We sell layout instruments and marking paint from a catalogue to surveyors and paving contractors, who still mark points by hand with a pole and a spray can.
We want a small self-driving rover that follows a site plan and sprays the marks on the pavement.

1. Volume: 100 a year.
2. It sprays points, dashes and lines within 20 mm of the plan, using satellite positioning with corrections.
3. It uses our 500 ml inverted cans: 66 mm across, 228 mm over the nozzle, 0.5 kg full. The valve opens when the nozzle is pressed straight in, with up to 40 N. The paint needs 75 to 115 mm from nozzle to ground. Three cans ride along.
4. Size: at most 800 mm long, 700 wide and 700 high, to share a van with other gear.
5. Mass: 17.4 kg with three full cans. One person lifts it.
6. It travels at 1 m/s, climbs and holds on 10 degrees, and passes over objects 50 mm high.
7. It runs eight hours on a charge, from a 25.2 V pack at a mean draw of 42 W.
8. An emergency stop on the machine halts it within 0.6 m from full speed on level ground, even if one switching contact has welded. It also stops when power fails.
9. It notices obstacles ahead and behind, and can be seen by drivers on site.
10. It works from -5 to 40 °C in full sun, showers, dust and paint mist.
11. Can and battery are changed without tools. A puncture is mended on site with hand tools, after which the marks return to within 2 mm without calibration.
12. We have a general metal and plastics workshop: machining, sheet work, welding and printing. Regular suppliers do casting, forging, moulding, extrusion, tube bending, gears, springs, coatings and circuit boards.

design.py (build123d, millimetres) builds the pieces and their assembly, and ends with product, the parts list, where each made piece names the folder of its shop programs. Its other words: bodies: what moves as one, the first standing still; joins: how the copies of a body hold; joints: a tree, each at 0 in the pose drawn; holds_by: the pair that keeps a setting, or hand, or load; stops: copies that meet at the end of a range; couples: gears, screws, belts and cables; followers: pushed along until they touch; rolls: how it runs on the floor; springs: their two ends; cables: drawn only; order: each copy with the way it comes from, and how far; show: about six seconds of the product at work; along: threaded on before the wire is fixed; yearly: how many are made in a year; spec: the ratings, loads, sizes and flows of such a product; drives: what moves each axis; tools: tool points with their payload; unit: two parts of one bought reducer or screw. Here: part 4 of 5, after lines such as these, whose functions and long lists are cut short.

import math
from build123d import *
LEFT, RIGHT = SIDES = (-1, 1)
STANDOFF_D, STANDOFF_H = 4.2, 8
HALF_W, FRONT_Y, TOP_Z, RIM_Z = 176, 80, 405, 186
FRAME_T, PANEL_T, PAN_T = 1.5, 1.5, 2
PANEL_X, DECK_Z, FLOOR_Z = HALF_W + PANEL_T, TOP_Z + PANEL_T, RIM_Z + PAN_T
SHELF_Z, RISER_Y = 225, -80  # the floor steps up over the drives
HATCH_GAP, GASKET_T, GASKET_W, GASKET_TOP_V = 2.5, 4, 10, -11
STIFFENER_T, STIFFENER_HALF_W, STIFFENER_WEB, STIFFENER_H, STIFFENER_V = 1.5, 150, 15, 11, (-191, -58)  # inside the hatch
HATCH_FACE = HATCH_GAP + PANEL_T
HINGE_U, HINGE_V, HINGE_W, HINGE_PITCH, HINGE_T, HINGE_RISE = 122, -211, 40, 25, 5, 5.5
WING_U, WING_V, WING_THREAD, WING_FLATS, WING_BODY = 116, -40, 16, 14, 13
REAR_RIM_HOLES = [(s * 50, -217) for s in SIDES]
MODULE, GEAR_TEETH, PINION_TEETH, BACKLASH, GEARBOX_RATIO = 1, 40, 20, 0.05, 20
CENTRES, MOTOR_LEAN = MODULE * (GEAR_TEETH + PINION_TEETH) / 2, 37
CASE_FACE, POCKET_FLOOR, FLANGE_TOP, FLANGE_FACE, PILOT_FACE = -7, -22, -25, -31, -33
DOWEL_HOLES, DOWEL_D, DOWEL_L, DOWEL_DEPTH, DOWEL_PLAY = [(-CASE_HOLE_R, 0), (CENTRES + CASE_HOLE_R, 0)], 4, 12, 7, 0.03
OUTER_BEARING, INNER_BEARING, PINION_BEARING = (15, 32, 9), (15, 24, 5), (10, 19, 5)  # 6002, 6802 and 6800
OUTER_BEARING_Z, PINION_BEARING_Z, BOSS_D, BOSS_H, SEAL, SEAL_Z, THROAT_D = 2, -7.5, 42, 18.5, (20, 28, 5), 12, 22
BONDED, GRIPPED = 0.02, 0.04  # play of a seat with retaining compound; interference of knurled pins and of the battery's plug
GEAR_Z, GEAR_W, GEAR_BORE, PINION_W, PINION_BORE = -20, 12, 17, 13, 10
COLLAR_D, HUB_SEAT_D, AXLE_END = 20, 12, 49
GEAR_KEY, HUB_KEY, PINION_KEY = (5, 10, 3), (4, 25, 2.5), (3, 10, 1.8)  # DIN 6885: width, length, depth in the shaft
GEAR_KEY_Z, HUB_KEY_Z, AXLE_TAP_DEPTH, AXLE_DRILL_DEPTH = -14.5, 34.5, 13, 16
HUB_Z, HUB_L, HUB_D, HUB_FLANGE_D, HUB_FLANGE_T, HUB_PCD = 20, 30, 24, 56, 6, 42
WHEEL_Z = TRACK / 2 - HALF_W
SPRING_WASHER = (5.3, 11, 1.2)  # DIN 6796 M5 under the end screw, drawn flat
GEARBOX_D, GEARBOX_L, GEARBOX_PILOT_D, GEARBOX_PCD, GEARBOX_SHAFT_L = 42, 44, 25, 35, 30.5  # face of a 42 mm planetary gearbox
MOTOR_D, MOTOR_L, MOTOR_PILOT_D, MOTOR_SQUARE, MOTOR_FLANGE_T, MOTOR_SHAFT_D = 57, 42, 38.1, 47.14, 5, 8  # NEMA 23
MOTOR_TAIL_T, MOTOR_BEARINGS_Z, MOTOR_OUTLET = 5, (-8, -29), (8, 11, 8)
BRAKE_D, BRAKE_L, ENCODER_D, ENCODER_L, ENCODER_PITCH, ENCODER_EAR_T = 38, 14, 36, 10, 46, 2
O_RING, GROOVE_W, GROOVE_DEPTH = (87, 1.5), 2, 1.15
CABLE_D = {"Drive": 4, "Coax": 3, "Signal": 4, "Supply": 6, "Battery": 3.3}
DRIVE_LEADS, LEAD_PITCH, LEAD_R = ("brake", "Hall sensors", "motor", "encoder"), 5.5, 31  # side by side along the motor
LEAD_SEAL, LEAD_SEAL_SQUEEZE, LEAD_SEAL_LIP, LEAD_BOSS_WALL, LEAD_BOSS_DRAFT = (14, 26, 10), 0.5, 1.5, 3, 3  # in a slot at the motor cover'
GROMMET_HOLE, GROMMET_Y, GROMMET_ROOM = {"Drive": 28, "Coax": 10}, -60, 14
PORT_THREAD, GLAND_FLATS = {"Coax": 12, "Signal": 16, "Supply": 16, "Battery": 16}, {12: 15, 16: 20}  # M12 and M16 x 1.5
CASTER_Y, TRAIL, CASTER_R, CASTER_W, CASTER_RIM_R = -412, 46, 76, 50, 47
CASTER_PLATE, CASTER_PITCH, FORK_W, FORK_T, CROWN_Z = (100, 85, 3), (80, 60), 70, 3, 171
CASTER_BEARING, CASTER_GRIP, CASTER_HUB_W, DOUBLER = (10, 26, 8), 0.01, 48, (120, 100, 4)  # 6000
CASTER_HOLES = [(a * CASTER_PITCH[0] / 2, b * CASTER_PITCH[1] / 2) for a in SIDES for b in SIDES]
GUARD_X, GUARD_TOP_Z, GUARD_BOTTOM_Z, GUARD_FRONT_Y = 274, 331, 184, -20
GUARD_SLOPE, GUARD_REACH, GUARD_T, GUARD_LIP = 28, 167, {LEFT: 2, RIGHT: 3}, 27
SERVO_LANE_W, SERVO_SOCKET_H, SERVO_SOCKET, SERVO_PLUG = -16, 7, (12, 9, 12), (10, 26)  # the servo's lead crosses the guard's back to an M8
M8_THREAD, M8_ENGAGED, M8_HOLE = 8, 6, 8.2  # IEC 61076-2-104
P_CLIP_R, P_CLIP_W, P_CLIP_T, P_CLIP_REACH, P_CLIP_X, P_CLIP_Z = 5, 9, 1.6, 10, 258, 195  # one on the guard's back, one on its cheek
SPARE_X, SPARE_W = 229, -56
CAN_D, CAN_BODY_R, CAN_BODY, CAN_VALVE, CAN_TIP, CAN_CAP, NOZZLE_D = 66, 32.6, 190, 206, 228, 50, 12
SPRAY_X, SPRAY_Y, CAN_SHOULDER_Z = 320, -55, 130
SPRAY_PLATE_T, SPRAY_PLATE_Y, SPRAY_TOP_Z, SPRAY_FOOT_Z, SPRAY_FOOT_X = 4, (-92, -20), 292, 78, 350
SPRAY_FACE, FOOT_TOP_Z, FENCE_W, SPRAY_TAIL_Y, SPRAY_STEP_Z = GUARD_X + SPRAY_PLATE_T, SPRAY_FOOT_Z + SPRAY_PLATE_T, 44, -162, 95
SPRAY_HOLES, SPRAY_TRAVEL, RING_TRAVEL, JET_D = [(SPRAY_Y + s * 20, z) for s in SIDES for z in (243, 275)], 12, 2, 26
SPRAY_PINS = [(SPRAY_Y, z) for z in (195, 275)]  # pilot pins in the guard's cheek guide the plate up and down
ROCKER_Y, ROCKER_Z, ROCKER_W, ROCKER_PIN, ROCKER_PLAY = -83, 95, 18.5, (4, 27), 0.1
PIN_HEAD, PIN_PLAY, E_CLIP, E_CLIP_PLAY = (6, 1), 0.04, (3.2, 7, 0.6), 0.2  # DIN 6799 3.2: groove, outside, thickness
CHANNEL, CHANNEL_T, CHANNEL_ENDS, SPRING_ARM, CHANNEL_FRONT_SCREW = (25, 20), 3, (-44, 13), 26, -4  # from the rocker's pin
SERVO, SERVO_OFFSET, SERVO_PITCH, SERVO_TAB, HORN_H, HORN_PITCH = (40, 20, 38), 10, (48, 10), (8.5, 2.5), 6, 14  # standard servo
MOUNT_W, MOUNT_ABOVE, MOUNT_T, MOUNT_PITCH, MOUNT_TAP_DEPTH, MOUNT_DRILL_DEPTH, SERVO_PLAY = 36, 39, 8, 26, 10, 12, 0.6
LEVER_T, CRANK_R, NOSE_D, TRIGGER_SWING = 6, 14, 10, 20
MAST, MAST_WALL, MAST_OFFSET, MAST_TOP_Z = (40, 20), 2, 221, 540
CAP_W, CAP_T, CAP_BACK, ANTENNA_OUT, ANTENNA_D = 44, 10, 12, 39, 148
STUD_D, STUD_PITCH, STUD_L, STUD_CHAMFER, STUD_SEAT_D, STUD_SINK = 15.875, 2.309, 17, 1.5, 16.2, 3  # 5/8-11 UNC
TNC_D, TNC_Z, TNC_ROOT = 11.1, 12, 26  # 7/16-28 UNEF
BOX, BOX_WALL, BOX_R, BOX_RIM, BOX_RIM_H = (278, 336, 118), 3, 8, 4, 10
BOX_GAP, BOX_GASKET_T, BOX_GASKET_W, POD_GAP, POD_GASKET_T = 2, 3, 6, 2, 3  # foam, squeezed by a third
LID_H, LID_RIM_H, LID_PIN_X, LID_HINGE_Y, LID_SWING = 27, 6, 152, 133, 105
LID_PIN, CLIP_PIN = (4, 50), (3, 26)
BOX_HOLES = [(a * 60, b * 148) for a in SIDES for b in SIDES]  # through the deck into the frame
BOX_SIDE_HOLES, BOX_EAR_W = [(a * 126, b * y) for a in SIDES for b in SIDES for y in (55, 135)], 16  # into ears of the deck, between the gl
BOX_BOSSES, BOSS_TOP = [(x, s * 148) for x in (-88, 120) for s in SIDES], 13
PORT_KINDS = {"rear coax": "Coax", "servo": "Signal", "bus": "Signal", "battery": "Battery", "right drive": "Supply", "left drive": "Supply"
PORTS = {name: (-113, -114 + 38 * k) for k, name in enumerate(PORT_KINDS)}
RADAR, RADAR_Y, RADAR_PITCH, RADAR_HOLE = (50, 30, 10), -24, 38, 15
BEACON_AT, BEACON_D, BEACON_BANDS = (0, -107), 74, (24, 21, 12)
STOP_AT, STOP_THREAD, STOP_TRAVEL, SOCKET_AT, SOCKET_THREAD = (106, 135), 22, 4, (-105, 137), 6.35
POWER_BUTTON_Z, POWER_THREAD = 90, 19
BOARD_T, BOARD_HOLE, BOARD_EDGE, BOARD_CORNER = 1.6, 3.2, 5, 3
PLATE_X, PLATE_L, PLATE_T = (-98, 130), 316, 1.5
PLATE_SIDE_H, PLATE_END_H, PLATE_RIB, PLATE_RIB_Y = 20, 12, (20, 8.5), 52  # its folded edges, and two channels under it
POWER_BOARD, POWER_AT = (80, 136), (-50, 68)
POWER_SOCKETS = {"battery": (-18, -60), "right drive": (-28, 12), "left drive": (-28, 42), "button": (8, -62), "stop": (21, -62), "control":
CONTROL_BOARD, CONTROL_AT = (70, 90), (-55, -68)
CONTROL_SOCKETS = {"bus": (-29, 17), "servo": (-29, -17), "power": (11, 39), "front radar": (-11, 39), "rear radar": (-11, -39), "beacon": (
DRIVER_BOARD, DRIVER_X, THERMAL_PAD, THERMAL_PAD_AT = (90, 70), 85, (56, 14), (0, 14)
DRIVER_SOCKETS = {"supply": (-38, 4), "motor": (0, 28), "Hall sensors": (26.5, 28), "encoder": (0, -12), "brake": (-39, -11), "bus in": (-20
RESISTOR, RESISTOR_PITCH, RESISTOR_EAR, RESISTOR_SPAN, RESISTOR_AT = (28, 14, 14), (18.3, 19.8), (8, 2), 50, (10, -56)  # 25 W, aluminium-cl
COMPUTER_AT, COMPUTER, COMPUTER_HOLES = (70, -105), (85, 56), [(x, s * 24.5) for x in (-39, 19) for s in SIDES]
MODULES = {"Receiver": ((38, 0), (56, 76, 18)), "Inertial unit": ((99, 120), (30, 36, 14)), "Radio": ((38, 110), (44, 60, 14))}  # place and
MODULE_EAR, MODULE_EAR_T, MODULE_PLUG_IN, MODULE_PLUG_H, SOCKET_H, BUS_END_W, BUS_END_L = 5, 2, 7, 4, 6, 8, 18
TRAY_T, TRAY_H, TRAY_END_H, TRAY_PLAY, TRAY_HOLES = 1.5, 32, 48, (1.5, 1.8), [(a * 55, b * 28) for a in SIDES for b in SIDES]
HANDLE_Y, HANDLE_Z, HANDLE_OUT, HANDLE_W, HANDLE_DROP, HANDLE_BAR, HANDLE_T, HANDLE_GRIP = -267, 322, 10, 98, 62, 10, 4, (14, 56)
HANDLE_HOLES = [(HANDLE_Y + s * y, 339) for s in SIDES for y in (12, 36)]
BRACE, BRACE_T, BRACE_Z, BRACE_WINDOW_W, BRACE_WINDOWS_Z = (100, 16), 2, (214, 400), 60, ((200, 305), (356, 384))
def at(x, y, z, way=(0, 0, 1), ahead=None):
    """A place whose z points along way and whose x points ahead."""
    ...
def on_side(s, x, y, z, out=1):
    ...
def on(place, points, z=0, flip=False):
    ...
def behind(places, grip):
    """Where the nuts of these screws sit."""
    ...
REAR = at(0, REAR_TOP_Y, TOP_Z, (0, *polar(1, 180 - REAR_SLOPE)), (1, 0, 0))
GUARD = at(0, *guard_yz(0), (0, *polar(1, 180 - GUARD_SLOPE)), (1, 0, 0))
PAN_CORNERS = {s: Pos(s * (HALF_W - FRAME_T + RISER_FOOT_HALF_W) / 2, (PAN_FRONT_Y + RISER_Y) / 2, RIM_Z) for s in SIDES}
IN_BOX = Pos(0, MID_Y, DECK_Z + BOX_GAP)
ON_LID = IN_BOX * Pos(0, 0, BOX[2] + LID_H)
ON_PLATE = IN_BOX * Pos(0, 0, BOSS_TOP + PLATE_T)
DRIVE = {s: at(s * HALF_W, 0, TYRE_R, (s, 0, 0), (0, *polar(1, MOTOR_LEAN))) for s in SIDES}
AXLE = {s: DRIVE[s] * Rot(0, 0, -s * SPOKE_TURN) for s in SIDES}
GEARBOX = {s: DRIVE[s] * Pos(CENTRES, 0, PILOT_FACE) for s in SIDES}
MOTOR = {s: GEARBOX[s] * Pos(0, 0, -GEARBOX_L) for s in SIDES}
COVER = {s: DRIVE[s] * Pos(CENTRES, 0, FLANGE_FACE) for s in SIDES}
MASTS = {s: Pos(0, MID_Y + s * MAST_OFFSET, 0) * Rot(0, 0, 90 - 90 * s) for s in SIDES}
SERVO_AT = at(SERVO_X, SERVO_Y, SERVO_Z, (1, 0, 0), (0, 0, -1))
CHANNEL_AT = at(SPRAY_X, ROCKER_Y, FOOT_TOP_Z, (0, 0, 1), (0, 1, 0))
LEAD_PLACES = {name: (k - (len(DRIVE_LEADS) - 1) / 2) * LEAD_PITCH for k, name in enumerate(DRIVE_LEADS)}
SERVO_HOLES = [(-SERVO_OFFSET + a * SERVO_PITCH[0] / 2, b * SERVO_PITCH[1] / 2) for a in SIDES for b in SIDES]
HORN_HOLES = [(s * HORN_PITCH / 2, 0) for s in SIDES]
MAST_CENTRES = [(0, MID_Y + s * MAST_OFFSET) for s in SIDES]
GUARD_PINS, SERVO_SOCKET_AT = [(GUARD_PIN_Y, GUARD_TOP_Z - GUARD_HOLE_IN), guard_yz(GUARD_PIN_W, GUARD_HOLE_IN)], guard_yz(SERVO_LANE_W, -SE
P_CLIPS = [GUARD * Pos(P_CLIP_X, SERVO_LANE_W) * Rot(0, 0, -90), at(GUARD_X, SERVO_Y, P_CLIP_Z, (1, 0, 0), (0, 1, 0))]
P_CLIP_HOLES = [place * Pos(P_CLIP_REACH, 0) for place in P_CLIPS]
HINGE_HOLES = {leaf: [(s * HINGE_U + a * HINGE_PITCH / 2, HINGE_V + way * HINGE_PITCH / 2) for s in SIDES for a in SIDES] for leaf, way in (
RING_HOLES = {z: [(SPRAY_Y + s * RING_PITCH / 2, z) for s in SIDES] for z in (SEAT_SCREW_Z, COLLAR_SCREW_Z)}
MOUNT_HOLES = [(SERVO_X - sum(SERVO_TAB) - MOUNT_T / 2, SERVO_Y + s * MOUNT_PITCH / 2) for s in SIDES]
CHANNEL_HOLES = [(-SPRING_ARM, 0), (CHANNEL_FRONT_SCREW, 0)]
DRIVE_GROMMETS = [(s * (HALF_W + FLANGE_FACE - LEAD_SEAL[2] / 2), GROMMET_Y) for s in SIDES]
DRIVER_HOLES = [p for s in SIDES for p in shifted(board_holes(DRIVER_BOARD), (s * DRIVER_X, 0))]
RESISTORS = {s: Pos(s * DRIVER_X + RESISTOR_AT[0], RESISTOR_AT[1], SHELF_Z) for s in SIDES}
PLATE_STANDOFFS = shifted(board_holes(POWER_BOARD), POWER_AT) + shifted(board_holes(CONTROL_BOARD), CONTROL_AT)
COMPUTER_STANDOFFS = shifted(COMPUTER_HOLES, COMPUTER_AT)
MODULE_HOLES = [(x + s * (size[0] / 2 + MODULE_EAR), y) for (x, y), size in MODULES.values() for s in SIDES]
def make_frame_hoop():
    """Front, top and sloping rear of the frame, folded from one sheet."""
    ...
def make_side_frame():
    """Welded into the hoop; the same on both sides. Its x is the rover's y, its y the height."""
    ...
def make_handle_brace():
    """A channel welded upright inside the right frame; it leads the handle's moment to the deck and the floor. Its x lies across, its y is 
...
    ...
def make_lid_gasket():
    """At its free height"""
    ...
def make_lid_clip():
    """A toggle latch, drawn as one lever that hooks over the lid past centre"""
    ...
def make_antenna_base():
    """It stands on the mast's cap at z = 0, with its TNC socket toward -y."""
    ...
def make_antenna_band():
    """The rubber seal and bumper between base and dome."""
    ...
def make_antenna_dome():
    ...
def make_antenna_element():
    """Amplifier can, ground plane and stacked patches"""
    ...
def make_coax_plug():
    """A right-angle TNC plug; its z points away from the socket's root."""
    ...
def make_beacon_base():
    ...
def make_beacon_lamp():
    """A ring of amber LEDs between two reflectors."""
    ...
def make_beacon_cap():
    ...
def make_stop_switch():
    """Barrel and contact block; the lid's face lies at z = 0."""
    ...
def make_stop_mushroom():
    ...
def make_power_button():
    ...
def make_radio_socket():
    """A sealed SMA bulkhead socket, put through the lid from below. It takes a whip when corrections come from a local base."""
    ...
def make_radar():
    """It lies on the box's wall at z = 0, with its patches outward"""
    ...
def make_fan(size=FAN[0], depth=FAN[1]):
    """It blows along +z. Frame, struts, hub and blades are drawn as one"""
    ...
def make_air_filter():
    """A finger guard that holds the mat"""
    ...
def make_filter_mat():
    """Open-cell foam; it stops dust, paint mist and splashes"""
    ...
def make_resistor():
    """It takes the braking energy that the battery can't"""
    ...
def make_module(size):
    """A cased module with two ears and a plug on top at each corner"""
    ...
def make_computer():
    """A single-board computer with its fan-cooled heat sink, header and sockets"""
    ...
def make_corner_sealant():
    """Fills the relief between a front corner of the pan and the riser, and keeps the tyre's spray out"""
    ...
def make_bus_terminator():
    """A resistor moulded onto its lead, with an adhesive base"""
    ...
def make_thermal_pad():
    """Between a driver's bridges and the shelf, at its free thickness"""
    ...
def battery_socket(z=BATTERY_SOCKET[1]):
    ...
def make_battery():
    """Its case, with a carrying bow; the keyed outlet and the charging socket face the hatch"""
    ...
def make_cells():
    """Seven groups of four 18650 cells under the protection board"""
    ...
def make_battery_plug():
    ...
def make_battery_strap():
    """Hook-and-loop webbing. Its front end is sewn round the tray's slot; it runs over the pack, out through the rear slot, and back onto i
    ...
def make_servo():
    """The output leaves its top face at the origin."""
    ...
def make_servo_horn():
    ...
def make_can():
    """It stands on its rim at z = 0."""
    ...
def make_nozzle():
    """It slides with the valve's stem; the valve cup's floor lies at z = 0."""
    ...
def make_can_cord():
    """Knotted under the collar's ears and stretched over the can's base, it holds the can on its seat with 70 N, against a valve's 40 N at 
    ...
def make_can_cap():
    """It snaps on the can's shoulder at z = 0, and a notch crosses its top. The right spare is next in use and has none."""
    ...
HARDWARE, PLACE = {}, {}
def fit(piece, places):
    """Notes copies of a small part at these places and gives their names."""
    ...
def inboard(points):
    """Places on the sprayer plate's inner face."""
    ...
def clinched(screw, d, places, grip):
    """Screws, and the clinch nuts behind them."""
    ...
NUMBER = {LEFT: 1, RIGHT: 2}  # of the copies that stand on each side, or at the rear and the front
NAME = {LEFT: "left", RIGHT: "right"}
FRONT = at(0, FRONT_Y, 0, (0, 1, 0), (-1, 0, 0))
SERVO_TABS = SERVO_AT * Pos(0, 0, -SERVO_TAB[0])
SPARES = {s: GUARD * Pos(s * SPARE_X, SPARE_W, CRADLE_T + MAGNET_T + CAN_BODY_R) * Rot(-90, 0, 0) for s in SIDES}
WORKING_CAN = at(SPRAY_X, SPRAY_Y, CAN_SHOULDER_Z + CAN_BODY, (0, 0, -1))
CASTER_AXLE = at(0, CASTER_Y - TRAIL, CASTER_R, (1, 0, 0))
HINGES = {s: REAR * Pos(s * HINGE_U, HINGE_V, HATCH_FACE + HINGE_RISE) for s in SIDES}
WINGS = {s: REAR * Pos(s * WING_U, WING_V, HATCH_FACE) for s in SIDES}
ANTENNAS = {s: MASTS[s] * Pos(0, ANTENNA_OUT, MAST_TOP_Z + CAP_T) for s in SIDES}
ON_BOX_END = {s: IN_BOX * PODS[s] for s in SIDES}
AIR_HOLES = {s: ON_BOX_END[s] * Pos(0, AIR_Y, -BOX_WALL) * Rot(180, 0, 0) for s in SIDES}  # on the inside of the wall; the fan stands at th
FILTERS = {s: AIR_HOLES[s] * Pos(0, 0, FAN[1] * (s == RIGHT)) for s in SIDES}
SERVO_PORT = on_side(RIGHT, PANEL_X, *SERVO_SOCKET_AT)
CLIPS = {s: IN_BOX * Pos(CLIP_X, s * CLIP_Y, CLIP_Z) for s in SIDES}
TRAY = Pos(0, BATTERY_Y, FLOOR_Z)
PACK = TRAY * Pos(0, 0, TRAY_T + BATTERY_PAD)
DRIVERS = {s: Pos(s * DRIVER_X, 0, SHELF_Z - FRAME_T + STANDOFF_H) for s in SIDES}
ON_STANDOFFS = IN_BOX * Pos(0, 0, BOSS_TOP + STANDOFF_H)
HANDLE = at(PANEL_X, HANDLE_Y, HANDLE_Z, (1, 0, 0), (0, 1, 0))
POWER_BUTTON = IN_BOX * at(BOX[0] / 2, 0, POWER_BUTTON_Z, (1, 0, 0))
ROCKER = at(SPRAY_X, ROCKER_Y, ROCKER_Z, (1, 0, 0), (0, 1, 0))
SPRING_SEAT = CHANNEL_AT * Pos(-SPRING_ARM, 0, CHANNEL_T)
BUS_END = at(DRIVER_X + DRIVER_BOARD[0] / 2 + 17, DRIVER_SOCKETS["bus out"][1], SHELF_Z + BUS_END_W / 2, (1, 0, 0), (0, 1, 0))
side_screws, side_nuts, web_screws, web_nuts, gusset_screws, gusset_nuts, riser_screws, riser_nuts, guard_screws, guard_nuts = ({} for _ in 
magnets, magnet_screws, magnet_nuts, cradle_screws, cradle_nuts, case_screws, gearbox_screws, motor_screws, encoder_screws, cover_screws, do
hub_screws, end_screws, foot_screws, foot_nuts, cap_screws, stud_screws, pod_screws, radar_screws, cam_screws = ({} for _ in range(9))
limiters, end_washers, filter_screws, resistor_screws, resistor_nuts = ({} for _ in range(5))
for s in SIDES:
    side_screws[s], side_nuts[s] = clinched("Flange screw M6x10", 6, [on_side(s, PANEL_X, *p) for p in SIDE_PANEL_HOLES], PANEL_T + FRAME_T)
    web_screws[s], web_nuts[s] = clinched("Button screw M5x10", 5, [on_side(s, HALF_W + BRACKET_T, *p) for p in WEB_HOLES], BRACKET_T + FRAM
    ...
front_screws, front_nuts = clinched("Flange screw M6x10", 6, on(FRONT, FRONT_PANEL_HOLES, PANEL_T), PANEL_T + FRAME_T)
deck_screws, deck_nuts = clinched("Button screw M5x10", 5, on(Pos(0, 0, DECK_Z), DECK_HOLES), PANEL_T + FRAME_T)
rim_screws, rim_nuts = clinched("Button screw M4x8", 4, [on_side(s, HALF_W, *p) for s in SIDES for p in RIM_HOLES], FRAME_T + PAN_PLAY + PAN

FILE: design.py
tab_screws, tab_nuts = clinched("Button screw M4x8", 4, on(REAR, REAR_RIM_HOLES), FRAME_T + PAN_T)
tray_screws, tray_nuts = clinched("Button screw M4x8", 4, on(TRAY, TRAY_HOLES, TRAY_T), TRAY_T + PAN_T)
hinge_screws, hinge_nuts = clinched("Countersunk screw M4x14", 4, on(REAR, HINGE_HOLES["frame"], HATCH_FACE + HINGE_T), HATCH_FACE + HINGE_T + FRAME_T)
leaf_screws, leaf_nuts = clinched("Countersunk screw M4x10", 4, on(REAR, HINGE_HOLES["hatch"], HATCH_FACE + HINGE_T), HINGE_T + PANEL_T)
handle_screws, handle_nuts = clinched("Button screw M4x12", 4, [on_side(RIGHT, PANEL_X + HANDLE_T, *p) for p in HANDLE_HOLES], HANDLE_T + PANEL_T + FRAME_T + BRACE_T)
box_screws, box_nuts = clinched("Button screw M5x10", 5, on(IN_BOX, BOX_HOLES, BOX_WALL), BOX_WALL + BOX_GAP + PANEL_T + FRAME_T)
box_washers = fit("Washer M5", on(IN_BOX, BOX_HOLES + BOX_SIDE_HOLES, -BOX_GAP))
sprayer_screws, sprayer_nuts = clinched("Button screw M5x10", 5, [on_side(RIGHT, SPRAY_FACE, *p) for p in SPRAY_HOLES], SPRAY_PLATE_T + GUARD_T[RIGHT])
ear_screws, ear_nuts = clinched("Button screw M5x10", 5, on(IN_BOX, BOX_SIDE_HOLES, BOX_WALL), BOX_WALL + BOX_GAP + PANEL_T)
module_screws, module_nuts = clinched("Button screw M3x6", 3, on(ON_PLATE, MODULE_HOLES, MODULE_EAR_T), MODULE_EAR_T + PLATE_T)
caster_screws = fit("Button screw M8x20", on(Pos(0, CASTER_Y, FLOOR_Z + DOUBLER[2]), CASTER_HOLES))
caster_nuts = fit("Lock nut M8", on(Pos(0, CASTER_Y, RIM_Z - CASTER_PLATE[2]), CASTER_HOLES, flip=True))
plate_screws = fit("Button screw M4x10", on(ON_PLATE, BOX_BOSSES))
plate_standoffs = fit("Standoff M3", on(IN_BOX, PLATE_STANDOFFS, BOSS_TOP)) + fit("Standoff M2.5", on(IN_BOX, COMPUTER_STANDOFFS, BOSS_TOP))
board_screws = fit("Button screw M3x6", on(ON_STANDOFFS, PLATE_STANDOFFS, BOARD_T)) + fit("Button screw M2.5x6", on(ON_STANDOFFS, COMPUTER_STANDOFFS, BOARD_T))
shelf_standoffs = fit("Standoff M3", on(Pos(0, 0, SHELF_Z - FRAME_T), DRIVER_HOLES))
driver_screws = fit("Button screw M3x6", on(Pos(0, 0, SHELF_Z - FRAME_T + STANDOFF_H + BOARD_T), DRIVER_HOLES))
grommets = fit("Drive grommet", on(Pos(0, 0, SHELF_Z), DRIVE_GROMMETS))
deck_grommets = fit("Coax grommet", on(Pos(0, 0, DECK_Z), MAST_CENTRES))
frame_pins, cheek_pins = (fit("Pilot pin", [on_side(RIGHT, x, *p) for p in points]) for x, points in ((HALF_W - FRAME_T, GUARD_PINS), (GUARD_X - GUARD_T[RIGHT], SPRAY_PINS)))
p_clips = fit("P-clip", P_CLIPS)
p_clip_screws, p_clip_nuts = clinched("Button screw M4x8", 4, [place * Pos(0, 0, P_CLIP_T) for place in P_CLIP_HOLES], P_CLIP_T + GUARD_T[RIGHT])
box_glands = [name for port, kind in PORT_KINDS.items() for name in fit(f"{kind} gland", on(IN_BOX, [PORTS[port]], flip=True))]
port_nuts = [name for port, kind in PORT_KINDS.items() for name in fit(f"Gland nut M{PORT_THREAD[kind]}", on(IN_BOX, [PORTS[port]], BOX_WALL))]
channel_screws, channel_nuts = clinched("Button screw M4x10", 4, on(CHANNEL_AT, CHANNEL_HOLES, CHANNEL_T), CHANNEL_T + SPRAY_PLATE_T)
seat_screws, collar_screws = (fit("Button screw M4x10", inboard(points)) for points in RING_HOLES.values())
mount_screws = fit("Button screw M4x12", on(Pos(0, 0, SPRAY_FOOT_Z), MOUNT_HOLES, flip=True))
servo_screws = fit("Button screw M3x8", on(SERVO_TABS, SERVO_HOLES))
horn_screws = fit("Button screw M3x10", on(SERVO_AT, HORN_HOLES, HORN_H + LEVER_T))


if __name__ == "__main__":
    each = lambda piece, shape: [place * shape for place in HARDWARE[piece]]
    pair = lambda places, shape, shift=Pos(): [places[s] * shift * shape for s in SIDES]
    half_tooth, motor_tail = Rot(0, 0, 180 / PINION_TEETH), Pos(0, 0, -MOTOR_L) * Rot(180, 0, 0)
    side_frame, can, nozzle, cradle = make_side_frame(), make_can(), make_nozzle(), make_can_cradle()
    motor_bearing, caster_inner, caster_outer = make_ring(MOTOR_SHAFT_D + 0.04, 22, 7), make_bearing_ring(CASTER_BEARING, False), make_bearing_ring(CASTER_BEARING, True)
    caster_seats = {s: CASTER_AXLE * Rot(90 - 90 * s, 0, 0) * Pos(0, 0, CASTER_HUB_W / 2 - CASTER_BEARING[2]) for s in SIDES}
    assembly = Compound(children=[
        Pos() * make_frame_hoop(),  # Frame hoop-1
        *[Plane.YZ.offset(x).location * side_frame for x in (-HALF_W, HALF_W - FRAME_T)],  # Side frame
        at(HALF_W - FRAME_T, HANDLE_Y, 0, (-1, 0, 0), (0, -1, 0)) * make_handle_brace(),  # Handle brace-1
        Pos() * make_drive_shelf(),  # Drive shelf-1
        Pos() * make_floor_pan(),  # Floor pan-1
        *pair(PAN_CORNERS, make_corner_sealant()),  # Corner sealant
        Pos(0, CASTER_Y, FLOOR_Z) * make_caster_doubler(),  # Caster doubler-1
        Plane.YZ.offset(-PANEL_X).location * make_side_panel(LEFT),  # Left panel-1
        Plane.YZ.offset(HALF_W).location * make_side_panel(RIGHT),  # Right panel-1
        FRONT * make_front_panel(),  # Front panel-1
        Pos(0, 0, TOP_Z) * make_deck(),  # Deck-1
        REAR * Pos(0, 0, HATCH_GAP) * make_hatch(),  # Hatch-1
        REAR * Pos(0, 0, HATCH_GAP) * make_latch_channel(),  # Latch channel-1
        REAR * Pos(0, 0, HATCH_GAP) * make_hatch_stiffener(),  # Hatch stiffener-1
        REAR * make_hatch_gasket(),  # Hatch gasket-1
        *pair(HINGES, make_hinge_shim(), Pos(0, 0, -HATCH_FACE - HINGE_RISE)),  # Hinge shim
        *pair(HINGES, make_hinge_leaf(False)),  # Hinge fixed leaf
        *pair(HINGES, make_hinge_leaf(True)),  # Hinge moving leaf
        *pair(WINGS, make_latch_housing()),  # Latch housing
        *pair(WINGS, make_latch_wing()),  # Latch wing
        *pair(WINGS, make_latch_cam()),  # Latch cam
        *pair(WINGS, make_nut(WING_THREAD, 19, 4), Pos(0, 0, -PANEL_T - STIFFENER_T - 4)),  # Latch nut
        HANDLE * make_handle_plate(),  # Handle plate-1
        HANDLE * Pos(0, 0, HANDLE_OUT) * make_handle_bail(),  # Handle bail-1
        Pos() * make_drive_bracket(LEFT),  # Left drive bracket-1
        Pos() * make_drive_bracket(RIGHT),  # Right drive bracket-1
        *pair(DRIVE, make_gear_case()),  # Gear case

        *pair(DRIVE, make_gear_cover()),  # Gear cover
        *pair(AXLE, make_axle()),  # Axle
        *pair(AXLE, make_gear(), Pos(0, 0, GEAR_Z)),  # Gear
        *pair(AXLE, make_key(GEAR_KEY), Pos(GEAR_BORE / 2 - GEAR_KEY[2], 0, GEAR_KEY_Z)),  # Gear key
        *pair(AXLE, make_key(HUB_KEY), Pos(HUB_SEAT_D / 2 - HUB_KEY[2], 0, HUB_KEY_Z)),  # Hub key
        *pair(DRIVE, make_pinion(), Pos(CENTRES, 0, GEAR_Z + GEAR_W - PINION_W) * half_tooth),  # Pinion
        *pair(DRIVE, make_bearing_ring(INNER_BEARING, False), Pos(0, 0, POCKET_FLOOR - INNER_BEARING[2])),  # Case bearing inner ring
        *pair(DRIVE, make_bearing_ring(INNER_BEARING, True), Pos(0, 0, POCKET_FLOOR - INNER_BEARING[2])),  # Case bearing outer ring
        *pair(DRIVE, make_bearing_ring(OUTER_BEARING, False), Pos(0, 0, OUTER_BEARING_Z)),  # Wheel bearing inner ring
        *pair(DRIVE, make_bearing_ring(OUTER_BEARING, True), Pos(0, 0, OUTER_BEARING_Z)),  # Wheel bearing outer ring
        *pair(DRIVE, make_bearing_ring(PINION_BEARING, False), Pos(CENTRES, 0, PINION_BEARING_Z)),  # Pinion bearing inner ring
        *pair(DRIVE, make_bearing_ring(PINION_BEARING, True), Pos(CENTRES, 0, PINION_BEARING_Z)),  # Pinion bearing outer ring
        *pair(AXLE, make_seal_sleeve()),  # Seal sleeve
        *pair(DRIVE, make_lip_seal(), Pos(0, 0, SEAL_Z)),  # Lip seal
        *pair(GEARBOX, make_gearbox_housing()),  # Gearbox housing
        *pair(GEARBOX, make_gearbox_output(), half_tooth),  # Gearbox output
        *pair(MOTOR, make_ring(MOTOR_SHAFT_D + BONDED, 12, 16), Pos(0, 0, 6)),  # Gearbox sun
        *pair(MOTOR, make_motor_housing()),  # Motor housing
        *pair(MOTOR, make_motor_stator()),  # Motor stator
        *pair(MOTOR, make_motor_rotor()),  # Motor rotor
        *[MOTOR[s] * Pos(0, 0, z) * motor_bearing for s in SIDES for z in MOTOR_BEARINGS_Z],  # Motor bearing
        *pair(MOTOR, make_brake(), motor_tail),  # Brake
        *pair(MOTOR, make_brake_disc(), motor_tail),  # Brake disc
        *pair(MOTOR, make_encoder(), motor_tail * Pos(0, 0, BRAKE_L)),  # Encoder
        *pair(MOTOR, make_encoder_disc(), motor_tail * Pos(0, 0, BRAKE_L)),  # Encoder disc
        *pair(COVER, make_o_ring(), Pos(0, 0, GROOVE_DEPTH / 2)),  # O-ring
        *pair(COVER, make_lead_seal()),  # Lead seal
        *pair(COVER, make_motor_cover()),  # Motor cover
        *pair(AXLE, make_wheel_hub()),  # Wheel hub
        *pair(AXLE, make_hub_washer(), Pos(0, 0, HUB_Z + HUB_L)),  # Hub washer
        *pair(AXLE, make_rim(), Pos(0, 0, WHEEL_Z)),  # Rim
        *pair(AXLE, make_inner_tube(), Pos(0, 0, WHEEL_Z)),  # Inner tube
        *pair(AXLE, make_tyre(), Pos(0, 0, WHEEL_Z)),  # Tyre
        *pair(AXLE, make_hub_cap(), Pos(0, 0, WHEEL_Z + 25)),  # Hub cap
        Pos(0, CASTER_Y, 0) * make_caster_plate(),  # Caster plate-1
        Pos(0, CASTER_Y, CROWN_Z + 3) * make_ball_race(6, 50),  # Upper ball race-1
        Pos(0, CASTER_Y, CROWN_Z - FORK_T - 2) * make_ball_race(4, 32),  # Lower ball race-1
        Pos(0, CASTER_Y, 0) * make_caster_fork(),  # Caster fork-1
        CASTER_AXLE * make_caster_hub(),  # Caster hub-1
        CASTER_AXLE * make_caster_tyre(),  # Caster tyre-1
        *pair(caster_seats, caster_inner),  # Caster bearing inner ring
        *pair(caster_seats, caster_outer),  # Caster bearing outer ring
        caster_seats[RIGHT] * Rot(180, 0, 0) * make_ring(10.2, 14, CASTER_HUB_W - 2 * CASTER_BEARING[2]),  # Caster spacer tube-1
        *pair(caster_seats, make_ring(10.2, 14, (FORK_W - CASTER_HUB_W) / 2 - FORK_T), Pos(0, 0, CASTER_BEARING[2])),  # Caster spacer
        CASTER_AXLE * Pos(0, 0, FORK_W / 2) * make_hex_bolt(10, 90, 16, 6.4),  # Caster bolt-1
        CASTER_AXLE * Pos(0, 0, -FORK_W / 2) * Rot(180, 0, 0) * make_nut(10, 16, 8.4, 3),  # Caster nut-1
        Pos() * make_wheel_guard(LEFT),  # Left wheel guard-1
        Pos() * make_wheel_guard(RIGHT),  # Right wheel guard-1
        *[GUARD * Pos(s * SPARE_X, 0, 0) * cradle for s in SIDES],  # Can cradle
        *[place * can for place in (*SPARES.values(), WORKING_CAN)],  # Can
        *[place * Pos(0, 0, CAN_VALVE) * nozzle for place in (*SPARES.values(), WORKING_CAN)],  # Nozzle
        SPARES[LEFT] * Pos(0, 0, CAN_BODY) * Rot(0, 0, 18) * make_can_cap(),  # Can cap-1
        Pos() * make_sprayer_plate(),  # Sprayer plate-1
        Pos(SPRAY_X, SPRAY_Y, 0) * make_can_seat(),  # Can seat-1
        Pos(SPRAY_X, SPRAY_Y, 0) * make_can_tube(),  # Can tube-1
        Pos(SPRAY_X, SPRAY_Y, 0) * make_can_collar(),  # Can collar-1
        Pos(SPRAY_X, SPRAY_Y, 0) * make_can_cord(),  # Can cord-1
        SERVO_TABS * Pos(0, 0, -SERVO_TAB[1] - MOUNT_T) * make_servo_mount(),  # Servo mount-1
        SERVO_AT * make_servo(),  # Servo-1
        SERVO_AT * make_servo_horn(),  # Servo horn-1
        SERVO_AT * Pos(0, 0, HORN_H) * make_trigger_lever(),  # Trigger lever-1
        CHANNEL_AT * make_rocker_channel(),  # Rocker channel-1
        ROCKER * Pos(0, 0, -ROCKER_W / 2) * make_rocker(),  # Rocker-1
        ROCKER * Pos(0, 0, CHANNEL[0] / 2) * make_rocker_pin(),  # Rocker pin-1
        ROCKER * Pos(0, 0, -CHANNEL[0] / 2 - E_CLIP_PLAY - E_CLIP[2]) * Rot(0, 0, -90) * make_e_clip(),  # E-clip-1
        SERVO_PORT * make_servo_socket(),  # Servo socket-1
        behind([SERVO_PORT], PANEL_T + FRAME_T)[0] * make_nut(M8_THREAD, 10, 3),  # Servo socket nut-1
        SERVO_PORT * Pos(0, 0, SERVO_SOCKET[1]) * make_servo_plug(),  # Servo plug-1
        SPRING_SEAT * make_return_spring(),  # Return spring-1
        *pair(MASTS, make_mast_foot(), Pos(0, 0, DECK_Z)),  # Mast foot
        *pair(MASTS, make_mast()),  # Mast
        *pair(MASTS, make_mast_cap(), Pos(0, 0, MAST_TOP_Z)),  # Mast cap
        *pair(MASTS, make_coax_bung(), Pos(0, 0, MAST_TOP_Z + CAP_T)),  # Coax bung
        *pair(ANTENNAS, make_antenna_stud(), Pos(0, 0, -STUD_SINK)),  # Antenna stud
        *pair(ANTENNAS, make_antenna_base()),  # Antenna base
        *pair(ANTENNAS, make_antenna_element()),  # Antenna element
        *pair(ANTENNAS, make_antenna_band()),  # Antenna band
        *pair(ANTENNAS, make_antenna_dome()),  # Antenna dome
        *pair(ANTENNAS, make_coax_plug(), at(0, -TNC_ROOT, TNC_Z, (0, -1, 0), (0, 0, -1))),  # Coax plug
        IN_BOX * Pos(0, 0, -BOX_GAP) * make_box_gasket(),  # Box gasket-1
        IN_BOX * make_box(),  # Box-1
        IN_BOX * make_lid_gasket(),  # Lid gasket-1
        IN_BOX * make_lid(),  # Lid-1
        *[IN_BOX * at(LID_PIN_X, s * (LID_HINGE_Y - LID_PIN[1] / 2), BOX[2], (0, s, 0)) * make_dowel(*LID_PIN) for s in SIDES],  # Lid pin
        *pair(CLIPS, make_lid_clip()),  # Lid clip
        *[CLIPS[s] * at(0, -s * CLIP_PIN[1] / 2, 0, (0, s, 0)) * make_dowel(*CLIP_PIN) for s in SIDES],  # Clip pin
        *pair(ON_BOX_END, make_radome()),  # Radome
        *pair(ON_BOX_END, make_radome_gasket()),  # Radome gasket
        *pair(ON_BOX_END, make_radar(), Pos(0, RADAR_Y)),  # Radar
        AIR_HOLES[RIGHT] * make_fan(),  # Fan-1
        *pair(FILTERS, make_air_filter()),  # Air filter
        *pair(FILTERS, make_filter_mat()),  # Filter mat
        POWER_BUTTON * make_power_button(),  # Power button-1
        behind([POWER_BUTTON], BOX_WALL)[0] * make_nut(POWER_THREAD, 22, 3),  # Power button nut-1
        ON_LID * Pos(*BEACON_AT) * make_beacon_base(),  # Beacon base-1
        ON_LID * Pos(*BEACON_AT) * make_beacon_lamp(),  # Beacon lamp-1
        ON_LID * Pos(*BEACON_AT, BEACON_BANDS[0]) * make_ring(BEACON_D - 5, BEACON_D - 1, BEACON_BANDS[1]),  # Beacon lens-1
        ON_LID * Pos(*BEACON_AT, sum(BEACON_BANDS[:2])) * make_beacon_cap(),  # Beacon cap-1
        on(ON_LID, [BEACON_AT], -BOX_WALL, True)[0] * make_nut(16, 24, 8),  # Beacon nut-1
        ON_LID * Pos(*STOP_AT) * make_ring(STOP_THREAD + 0.3, 54, 1.5),  # Stop collar-1
        ON_LID * Pos(*STOP_AT) * make_stop_switch(),  # Stop switch-1
        ON_LID * Pos(*STOP_AT) * make_stop_mushroom(),  # Stop mushroom-1
        on(ON_LID, [STOP_AT], -BOX_WALL, True)[0] * make_nut(STOP_THREAD, 27, 5),  # Stop switch nut-1
        ON_LID * Pos(*SOCKET_AT) * make_radio_socket(),  # Radio socket-1
        ON_LID * Pos(*SOCKET_AT) * make_nut(SOCKET_THREAD, 8, 2),  # Radio socket nut-1
        IN_BOX * Pos(0, 0, BOSS_TOP) * make_board_plate(),  # Board plate-1
        *[IN_BOX * Pos(0, s * PLATE_RIB_Y, BOSS_TOP) * make_plate_rib() for s in SIDES],  # Plate rib
        ON_STANDOFFS * Pos(*POWER_AT) * make_power_board(),  # Power board-1
        ON_STANDOFFS * Pos(*CONTROL_AT) * make_control_board(),  # Control board-1
        ON_STANDOFFS * Pos(*COMPUTER_AT) * make_computer(),  # Computer-1
        ON_PLATE * Pos(*MODULES["Receiver"][0]) * make_module(MODULES["Receiver"][1]),  # Receiver-1
        ON_PLATE * Pos(*MODULES["Inertial unit"][0]) * make_module(MODULES["Inertial unit"][1]),  # Inertial unit-1
        ON_PLATE * Pos(*MODULES["Radio"][0]) * make_module(MODULES["Radio"][1]),  # Radio-1
        *pair(DRIVERS, make_driver_board()),  # Driver board
        *pair(DRIVERS, make_thermal_pad(), Pos(*THERMAL_PAD_AT, FRAME_T - STANDOFF_H)),  # Thermal pad
        *pair(RESISTORS, make_resistor()),  # Braking resistor
        BUS_END * make_bus_terminator(),  # Bus terminator-1
        TRAY * make_battery_tray(),  # Battery tray-1
        TRAY * Pos(0, 0, TRAY_T) * make_battery_pad(),  # Battery pad-1
        PACK * make_battery(),  # Battery-1
        PACK * make_cells(),  # Battery cells-1
        PACK * battery_socket() * make_battery_plug(),  # Battery plug-1
        TRAY * make_battery_strap(),  # Battery strap-1
        *each("Pot magnet", make_pot_magnet()),  # Pot magnet
        *each("Coax gland", make_gland("Coax")),  # Coax gland
        *each("Signal gland", make_gland("Signal")),  # Signal gland
        *each("Supply gland", make_gland("Supply")),  # Supply gland
        *each("Battery gland", make_gland("Battery")),  # Battery gland
        *each("Gland nut M12", make_nut(12, GLAND_FLATS[12], 4)),  # Gland nut M12
        *each("Gland nut M16", make_nut(16, GLAND_FLATS[16], 4)),  # Gland nut M16
        *each("Drive grommet", make_grommet(GROMMET_HOLE["Drive"], CABLE_D["Drive"], FRAME_T, [(0, y) for y in LEAD_PLACES.values()])),  # Drive grommet
        *each("Coax grommet", make_grommet(GROMMET_HOLE["Coax"], CABLE_D["Coax"], PANEL_T)),  # Coax grommet
        *each("P-clip", make_p_clip()),  # P-clip
        *each("Pilot pin", make_pilot_pin()),  # Pilot pin
        *each("Compression limiter", make_limiter()),  # Compression limiter
        *each("Spring washer M5", make_ring(*SPRING_WASHER)),  # Spring washer M5
        *each("Standoff M2.5", make_ring(2.5, STANDOFF_D, STANDOFF_H)),  # Standoff M2.5
        *each("Standoff M3", make_ring(3, STANDOFF_D, STANDOFF_H)),  # Standoff M3
        *each("Washer M5", make_ring(5.3, 10, BOX_GAP)),  # Washer M5
        *each("Dowel 4x12", make_dowel(DOWEL_D, DOWEL_L)),  # Dowel 4x12
        *each("Clinch nut M3", make_clinch_nut(3)),  # Clinch nut M3
        *each("Clinch nut M4", make_clinch_nut(4)),  # Clinch nut M4
        *each("Clinch nut M5", make_clinch_nut(5)),  # Clinch nut M5
        *each("Clinch nut M6", make_clinch_nut(6)),  # Clinch nut M6
        *each("Lock nut M8", make_nut(8, 13, 6.8, 2.4)),  # Lock nut M8
        *each("Flange screw M6x10", make_button_screw(6, 10, 13.6)),  # Flange screw M6x10
        *each("Button screw M2.5x6", make_button_screw(2.5, 6)),  # Button screw M2.5x6
        *each("Button screw M3x6", make_button_screw(3, 6)),  # Button screw M3x6
        *each("Button screw M3x8", make_button_screw(3, 8)),  # Button screw M3x8
        *each("Button screw M3x10", make_button_screw(3, 10)),  # Button screw M3x10
        *each("Button screw M3x20", make_button_screw(3, 20)),  # Button screw M3x20
        *each("Button screw M4x8", make_button_screw(4, 8)),  # Button screw M4x8
        *each("Button screw M4x10", make_button_screw(4, 10)),  # Button screw M4x10
        *each("Button screw M4x12", make_button_screw(4, 12)),  # Button screw M4x12
        *each("Button screw M5x10", make_button_screw(5, 10)),  # Button screw M5x10
        *each("Button screw M5x12", make_button_screw(5, 12)),  # Button screw M5x12
        *each("Button screw M5x16", make_button_screw(5, 16)),  # Button screw M5x16
        *each("Button screw M5x20", make_button_screw(5, 20)),  # Button screw M5x20
        *each("Button screw M8x20", make_button_screw(8, 20)),  # Button screw M8x20
        *each("Cap screw M4x12", make_cap_screw(4, 12)),  # Cap screw M4x12
        *each("Cap screw M5x16", make_cap_screw(5, 16)),  # Cap screw M5x16
        *each("Cap screw M8x20", make_cap_screw(8, 20)),  # Cap screw M8x20
        *each("Countersunk screw M4x10", make_flat_screw(10)),  # Countersunk screw M4x10
        *each("Countersunk screw M4x14", make_flat_screw(14)),  # Countersunk screw M4x14
        *each("Tapping screw", make_tapping_screw(9.5)),  # Tapping screw
        *each("Filter screw", make_tapping_screw(16)),  # Filter screw
        *each("Fan screw", make_tapping_screw(35)),  # Fan screw
    ])


# ---------------------------------------------------------------- the product

X, Y, Z = Vector(1, 0, 0), Vector(0, 1, 0), Vector(0, 0, 1)
BLACK, YELLOW, GREY, ANODISED = "#17181a paint", "#e9c800 paint", "#c4c3bb plastic", "black anodised"
SHEET, BILLET, STAINLESS = "aluminium 5052-H32", "aluminium 6061-T6", "stainless steel"
SPUR_RATIO = GEAR_TEETH / PINION_TEETH
BOUGHT = {
    "hinge": "surface hinge 40 x 40, glass-filled nylon, opening 180 degrees",
    "latch": "quarter-turn wing latch M16",
    "handle": "folding chest handle 110 mm, aluminium, 500 N",
    "gearbox": "planetary gearbox 42 mm, 20:1, 8 N m, NEMA 23 input",
    "motor": "flat brushless motor 57 x 42, NEMA 23 flange, 24 V 70 W 3000 rpm, with Hall sensors",
    "brake": "spring-applied power-off brake 38 mm, 0.1 N m, 24 V 4 W",
    "encoder": "incremental kit encoder 36 mm, 1000 lines, 5 V",
    "wheel": "wheelchair wheel 12.5 x 2.25 inch with tyre and tube",
    "caster": "swivel castor 150 x 50 mm, double ball race, plate 100 x 85",
    "can": "aerosol can of marking paint, 500 ml, inverted, with a vertical-action valve",
    "servo": "sealed standard servo 7.4 V 15 W, 2.5 N m, steel gears",
    "antenna": "GNSS survey antenna 148 mm, four constellations, 5 V",
    "box": "hinged polycarbonate enclosure 344 x 286 x 146, base with gasket, holes cut to order",
    "filter": "fan filter 40 mm with finger guard and washable mat",
    "beacon": "amber LED beacon 74 mm with base seal, 5 V 2 W",
    "stop": "emergency stop button 22 mm with panel seal, latching, two normally closed contacts, 36 V 3 A",
    "battery": "lithium-ion battery 7S4P 25.2 V 14 Ah 353 Wh, with a 20 A fuse, protection board, thermistor and charging socket",
}


def made(name, material, finish, **more):
    return {name: {"folder": name.lower().replace(" ", "_"), "material": material, "finish": finish, **more}}


def bought(name, what, finish=None, grams=None, material=None, threads=None, **more):
    given = {"finish": finish, "grams": grams, "material": material, "threads": threads}
    return {name: {"bought": BOUGHT.get(what, what), **{key: value for key, value in given.items() if value}, **more}}


def thread(d, start, end, male=False, pitch=None):
    return {"male": male, "d": d, "pitch": pitch or {3: 0.5, 4: 0.7, 5: 0.8, 6: 1, 8: 1.25}[d], "from": list(start), "to": list(end)}


def tapped(d, points, z0, z1):
    return [thread(d, (x, y, z0), (x, y, z1)) for x, y in points]


def along_z(d, pitch, z0, z1, male=False):
    return [thread(d, (0, 0, z0), (0, 0, z1), male, pitch)]


def axis_of(place):
    return Plane(place).z_dir


def one(s, *pieces):
    return [f"{piece}-{NUMBER[s]}" for piece in pieces]


def first(*pieces):
    return [f"{piece}-1" for piece in pieces]


def put(copies, way=None, travel=40):
    return {"put": list(copies)} if way is None else {"put": list(copies), "from": list(way), "travel": travel}


def led(copies, *moves):
    return {"put": list(copies), "path": [list(move) for move in moves]}

def driven(*sets, travel=25, way=1, then=()):
    """Steps for small parts that each come along their own axis; then: the rest of their way out."""
    batches = {}
    for name in sum(sets, []):
        batches.setdefault(tuple(round(v, 5) for v in axis_of(PLACE[name]) * way), []).append(name)
    return [led(names, Vector(axis) * travel, *then) if then else put(names, axis, travel) for axis, names in batches.items()]


def joined(copies, host, how="press"):
    return [[copy, host, how] for copy in copies]


def hinge(name, parent, place, axis, **more):
    return {"name": name, "type": "hinge", "on": parent, "moves": name, "at": list(place.position), "axis": list(axis), **more}


BRACKET = {LEFT: "Left drive bracket-1", RIGHT: "Right drive bracket-1"}
GUARDS = {LEFT: "Left wheel guard-1", RIGHT: "Right wheel guard-1"}
END = {LEFT: "rear", RIGHT: "front"}
both = lambda *sets: [name for by_side in sets for s in SIDES for name in by_side[s]]
hoop_nuts = front_nuts + deck_nuts + box_nuts + hinge_nuts + both(gusset_nuts, foot_nuts)


def drive_steps(s):
    """A drive is built on the bench round its gear case, with its leads on, and slid into the frame with its bracket."""
    out, name, keyed = X * s, NAME[s], Plane(AXLE[s]).x_dir
    return [
        {"group": f"{name} axle", "steps": [put(one(s, "Axle")), put(one(s, "Gear key"), keyed), put(one(s, "Gear"), -out), put(one(s, "Case bearing inner ring", "Case bearing outer ring"), -out),
                                            put(one(s, "Wheel bearing inner ring", "Wheel bearing outer ring"), out, 70), put(one(s, "Seal sleeve"), out, 70)]},
        {"group": f"{name} cover", "steps": [put(one(s, "Gear cover")), put(one(s, "Lip seal"), -out)]},
        {"group": f"{name} motor cover", "steps": [put(one(s, "Motor cover")), *driven(limiters[s], travel=130)]},
        {"group": f"{name} drive", "steps": [
            put(one(s, "Gear case")), put(one(s, "Gearbox housing", "Gearbox output", "Gearbox sun"), -out), *driven(gearbox_screws[s], dowels[s], travel=40),
            put(one(s, "Pinion"), out), put([f"@{name} axle"], out), put(one(s, "Pinion bearing inner ring", "Pinion bearing outer ring"), out, 70), put([f"@{name} cover"], out, 70),
            put(one(s, "Hub key"), keyed, 70),
            put([*one(s, "Motor housing", "Motor stator", "Motor rotor"), *[f"Motor bearing-{2 * NUMBER[s] - k}" for k in (1, 0)]], -out), *driven(motor_screws[s], travel=70),
            put(one(s, "Brake", "Brake disc"), -out), put(one(s, "Encoder", "Encoder disc"), -out), *driven(encoder_screws[s]),
            put(one(s, "O-ring"), -out, 130), put(one(s, "Lead seal"), -out, 130), put([f"@{name} motor cover"], -out, 130), *driven(cover_screws[s], travel=130),
            put([BRACKET[s]], out, 200), *driven(case_screws[s], travel=70)]},
        put([f"@{name} drive"], out, 200), *driven(gusset_screws[s], web_screws[s], riser_screws[s], travel=100),
    ]


def wheel_steps(s):
    """Guard and wheel come off from outside: three screws that a driver reaches over the tread, then the cap and one screw. The right guard is unplugged first, and finds its pins again."""
    out, name = X * s, NAME[s]
    return [
        put([f"{name.title()} panel-1"], out, 80), *driven(side_screws[s]), *[put(first("Servo socket"), out), put(first("Servo socket nut"), -out)] * (s == RIGHT),
        {"group": f"{name} wheel", "steps": [put(one(s, "Rim", "Inner tube", "Tyre")), put(one(s, "Wheel hub"), -out), *driven(hub_screws[s], travel=40)]},
        put([f"@{name} wheel"], out, 80), put(one(s, "Hub washer"), out), *driven(end_washers[s], travel=50), *driven(end_screws[s], travel=50), put(one(s, "Hub cap"), out),
        {"group": f"{name} guard", "steps": [put([GUARDS[s]]), *driven(magnet_nuts[s], cradle_nuts[s], (sprayer_nuts + p_clip_nuts) * (s == RIGHT)), *driven(cheek_pins * (s == RIGHT), way=-1),
                                             put(one(s, "Can cradle"), axis_of(GUARD)), *driven(cradle_screws[s], magnets[s]), *driven(magnet_screws[s], travel=40)]},
        led([f"@{name} guard"], out * 11, (0, -40, 45), out * 150), *driven(guard_screws[s][:2], travel=15, then=[Y * 300]), *driven(guard_screws[s][2:], travel=11, then=[Y * 300]),
    ]


def mast_steps(s):
    return [
        {"group": f"{END[s]} mast", "steps": [put(one(s, "Mast foot")), put(one(s, "Mast"), Z), put(one(s, "Mast cap"), Z), *driven(cap_screws[s]), put(one(s, "Antenna stud"), Z), *driven(stud_screws[s]),
                                               put(one(s, "Coax bung"), Z)]},
        put([f"@{END[s]} mast"], Z, 200), *driven(foot_screws[s]),
    ]


ORDER = [
    put(first("Frame hoop")), *driven(hoop_nuts, travel=8, then=[X * 400]),
    {"group": "brace", "steps": [put(first("Handle brace")), *driven(handle_nuts)]},
    *[step for s in SIDES for step in ({"group": f"{NAME[s]} side", "steps": [put(one(s, "Side frame")), *driven(side_nuts[s], web_nuts[s], guard_nuts[s]), *[*driven(frame_pins, way=-1), put(["@brace"], -X)] * (s == RIGHT)]},
                                       put([f"@{NAME[s]} side"], X * s))],
    {"group": "shelf", "steps": [put(first("Drive shelf")), *driven(shelf_standoffs, way=-1), *driven(both(riser_nuts, resistor_nuts), travel=60)]}, led(["@shelf"], Y * -30, Z * -80),
    {"group": "caster", "steps": [
        put(first("Caster plate", "Upper ball race", "Lower ball race", "Caster fork")),
        {"group": "caster wheel", "steps": [put(first("Caster hub", "Caster tyre")), put(one(LEFT, "Caster bearing inner ring", "Caster bearing outer ring"), -X), put(first("Caster spacer tube"), X, 60),
                                            put(one(RIGHT, "Caster bearing inner ring", "Caster bearing outer ring"), X), *[put(one(s, "Caster spacer"), X * s) for s in SIDES]]},
        put(["@caster wheel"], -Z, 120), put(first("Caster bolt"), X, 100), put(first("Caster nut"), -X)]},
    {"group": "floor", "steps": [
        put(first("Floor pan")), *driven(rim_nuts, tab_nuts, tray_nuts, travel=8), put(first("Caster doubler"), Z), put(["@caster"], -Z),
        put(caster_nuts[:2], -X), put(caster_nuts[2:], X), *driven(caster_screws), put(first("Battery tray"), Z), *driven(tray_screws), put(first("Battery pad"), Z)]},
    put(["@floor"], -Z, 220), *driven(rim_screws, tab_screws), {"put": ["Corner sealant-1", "Corner sealant-2"], "in_place": "poured"},
    *drive_steps(LEFT), *drive_steps(RIGHT), *driven(grommets, travel=40, then=[Y * -60, Z * 200]),
    led(["Thermal pad-1", "Thermal pad-2"], Z * 40, Y * 150), led(["Driver board-1", "Driver board-2"], Z * 40, Y * 150), *driven(driver_screws, travel=200), led(first("Bus terminator"), Z * 45, X * -45, Y * 150),
    put(["Braking resistor-1", "Braking resistor-2"], Z, 200), *driven(both(resistor_screws), travel=200),
    *wheel_steps(LEFT), *wheel_steps(RIGHT), put(first("Handle plate", "Handle bail"), X), *driven(handle_screws),
    led(first("Battery", "Battery cells"), Z * 30, Y * -240), {"put": first("Battery strap"), "in_place": "tied"}, put(first("Battery plug"), -Y, 140),
    put(first("Hatch gasket"), axis_of(REAR)), put(["Hinge shim-1", "Hinge shim-2"], axis_of(REAR)),
    {"group": "hatch", "steps": [
        put(first("Hatch")), put(first("Latch channel", "Hatch stiffener"), -axis_of(REAR)), *driven(leaf_nuts),
        *[step for s in SIDES for step in (put(one(s, "Hinge fixed leaf", "Hinge moving leaf"), axis_of(REAR)), put(one(s, "Latch housing", "Latch wing"), axis_of(REAR)), put(one(s, "Latch nut"), -axis_of(REAR)))],
        *driven(leaf_screws)]},
    put(["@hatch"], axis_of(REAR), 60), *driven(hinge_screws), led(["Latch cam-1", "Latch cam-2"], axis_of(REAR) * -100, Z * 120), *driven(both(cam_screws), travel=100, then=[Z * 120]),
    {"group": "deck", "steps": [put(first("Deck")), *driven(ear_nuts), *driven(deck_grommets)]}, put(["@deck"], Z), *driven(deck_screws), put(first("Box gasket"), Z), *driven(box_washers),
    {"group": "box", "steps": [
        put(first("Box", "Lid gasket")), *driven(box_glands), *driven(port_nuts),
        *[step for s in SIDES for step in (put(one(s, "Radar"), Y * s), *driven(radar_screws[s]), put(one(s, "Radome gasket"), Y * s), put(one(s, "Radome"), Y * s), *driven(pod_screws[s]))]]},
    put(["@box"], Z), *driven(box_screws, ear_screws),
    {"group": "boards", "steps": [
        put(first("Board plate")), put(["Plate rib-1", "Plate rib-2"], -Z), *driven(plate_standoffs, way=-1), *driven(module_nuts),
        put(first("Power board", "Control board", "Computer", *MODULES), Z), *driven(board_screws, module_screws)]},
    put(["@boards"], Z, 130), *driven(plate_screws), put(first("Power button"), X), put(first("Power button nut"), -X),
    put(first("Fan"), -Y), *[step for s in SIDES for step in (put(one(s, "Air filter", "Filter mat"), Y * -s), *driven(filter_screws[s], travel=45))],
    {"group": "lid", "steps": [
        put(first("Lid")), put(first("Beacon base", "Beacon lamp", "Beacon lens", "Beacon cap"), Z), put(first("Beacon nut"), -Z), put(first("Stop collar"), Z),
        put(first("Stop switch", "Stop mushroom"), Z, 60), put(first("Stop switch nut"), -Z, 60), put(first("Radio socket"), -Z), put(first("Radio socket nut"), Z)]},
    put(["@lid"], Z, 60), *[step for s in SIDES for step in (put(one(s, "Lid pin"), Y * s, 70), put(one(s, "Lid clip"), -X), put(one(s, "Clip pin"), Y * s, 60))],
    *mast_steps(LEFT), *mast_steps(RIGHT),
    *[step for s in SIDES for step in (put(one(s, "Antenna base", "Antenna element", "Antenna band", "Antenna dome"), Z), put(one(s, "Coax plug"), Y * -s, 30))],
    {"group": "trigger", "steps": [put(first("Servo mount")), put(first("Servo", "Servo horn"), -Y), *driven(servo_screws, travel=40)]},
    {"group": "sprayer", "steps": [
        put(first("Sprayer plate")), *driven(channel_nuts), put(["@trigger"], Z, 80), *driven(mount_screws), put(first("Rocker channel"), Z), *driven(channel_screws, travel=220),
        put(first("Return spring"), Z), put(first("Rocker"), Z), put(first("Rocker pin"), X, 50), put(first("E-clip"), Z), put(first("Trigger lever"), X), *driven(horn_screws, travel=40),
        put(first("Can seat"), Z, 200), *driven(seat_screws), put(first("Can tube"), Z, 170), put(first("Can collar"), Z, 90), *driven(collar_screws)]},
    put(["@sprayer"], X), *driven(sprayer_screws), put(first("Servo plug"), X, 100), *driven(p_clips), *driven(p_clip_screws), put(first("Front panel"), Y), *driven(front_screws),
    put(["Can-3", "Nozzle-3"], Z, 220), {"put": first("Can cord"), "in_place": "tied"}, put(one(LEFT, "Can", "Nozzle", "Can cap"), axis_of(GUARD), 60), led(one(RIGHT, "Can", "Nozzle"), axis_of(GUARD) * 30, X * 10, Z * 400),
]


def bends(corners, d, radii=()):
    """Points and directions along straight runs joined by bends of 3.2 diameters' radius or more; radii: of the first bends."""
    corners = [Vector(*p) for p in corners]
    points = [(corners[0], (corners[1] - corners[0]).normalized())]
    for k, (before, corner, after) in enumerate(zip(corners, corners[1:], corners[2:])):
        a, b = (corner - before).normalized(), (after - corner).normalized()
        half = math.radians(a.get_angle(b)) / 2
        radius = max(3.2 * d, radii[k] if k < len(radii) else min(8 * d, 0.4 * min((corner - before).length, (after - corner).length) / math.tan(half)))
        lead = radius * math.tan(half)
        points += [(corner - a * lead, a), (corner + (b - a).normalized() * radius * (1 / math.cos(half) - 1), (a + b).normalized()), (corner + b * lead, b)]
    return points + [(corners[-1], (corners[-1] - corners[-2]).normalized())]


def cable(d, *corners, colour="black", lid=0, radii=()):
    """lid: how many of its first bends ride on the lid."""
    points = bends(corners, d, radii)
    return {"d": d, "finish": f"{colour} rubber", "through": [["lid" if lid and k <= 3 * lid else "frame", list(p), list(way)] for k, (p, way) in enumerate(points)]}


def level(point, z):
    return point.X, point.Y, z


def plug_in(point, z):
    """The last two corners of a cable that drops from height z into a socket."""
    return [level(point, z), tuple(point)]


def jumper(d, start, end, z, colour):
    return cable(d, *plug_in(start, z)[::-1], *plug_in(end, z), colour=colour)


def sockets(place, named):
    return {name: (place * Pos(*point, BOARD_T + SOCKET_H)).position for name, point in named.items()}


def module_plug(name, a, b):
    (x, y), size = MODULES[name]
    return (ON_PLATE * Pos(x + a * (size[0] / 2 - MODULE_PLUG_IN), y + b * (size[1] / 2 - MODULE_PLUG_IN), size[2] + MODULE_PLUG_H)).position


def through_port(name, low, high):
    """Up through one of the box's glands."""
    port = (IN_BOX * Pos(*PORTS[name])).position
    return [level(port, low), level(port, high)]


def from_drive(s, lead, z, colour):
    """Along the motor inside its cover, out through the seal, round and up through the shelf's grommet, and into the driver."""
    aside, d, tail = LEAD_PLACES[lead], CABLE_D["Drive"], PILOT_FACE - FLANGE_FACE - GEARBOX_L - MOTOR_L
    sides = {"brake": (BRAKE_D / 2, tail - BRAKE_L / 2), "encoder": (ENCODER_D / 2, tail - BRAKE_L - ENCODER_L / 2)}
    inside = [(LEAD_R, tail + MOTOR_OUTLET[2]), (LEAD_R, -LEAD_SEAL[2] / 2)]
    if lead in sides:
        r, along = sides[lead]
        inside[:1] = [(math.sqrt(r ** 2 - aside ** 2), along), (LEAD_R, along)]
    corners, way = [(COVER[s] * Pos(-x, s * aside, depth)).position for x, depth in inside], -Plane(COVER[s]).x_dir
    turn = corners[-1] + way * ((GROMMET_Y + aside - corners[-1].Y) / way.Y)
    radii = [0] * (len(inside) - 1) + [3.2 * d + max(LEAD_PLACES.values()) - aside]
    return cable(d, *corners, turn, level(turn, z), *plug_in(DRIVER[s][lead], z), colour=colour, radii=radii)


def battery_core(aside, colour):
    """One of the two cores from the battery's plug to the power board, with a loop that lets the plug come out to the hatch."""
    back = BATTERY_LEAD - Y * 25
    corners = [BATTERY_LEAD, back, level(back, 345), (-95, -270, 260), *through_port("battery", 320, 470), *plug_in(POWER["battery"], 470)]
    return cable(CABLE_D["Battery"], *[Vector(*corner) + Vector(aside[0], aside[1] * (k > 0)) for k, corner in enumerate(corners)], colour=colour)


def resistor_lead(s, end):
    """From one terminal of a braking resistor to its pin of the driver's socket."""
    terminal = (RESISTORS[s] * Pos(end * (RESISTOR_SPAN / 2 - 1), 0, RESISTOR[2] / 2)).position
    return jumper(2, terminal, DRIVER[s]["resistor"] + X * end * 1.25, 248, "orange")


POWER, CONTROL = sockets(ON_STANDOFFS * Pos(*POWER_AT), POWER_SOCKETS), sockets(ON_STANDOFFS * Pos(*CONTROL_AT), CONTROL_SOCKETS)
DRIVER = {s: sockets(DRIVERS[s], DRIVER_SOCKETS) for s in SIDES}
HEADER = sockets(ON_STANDOFFS * Pos(*COMPUTER_AT, 2), {"power": (-30, 24.5), "data": (-5, 24.5)})
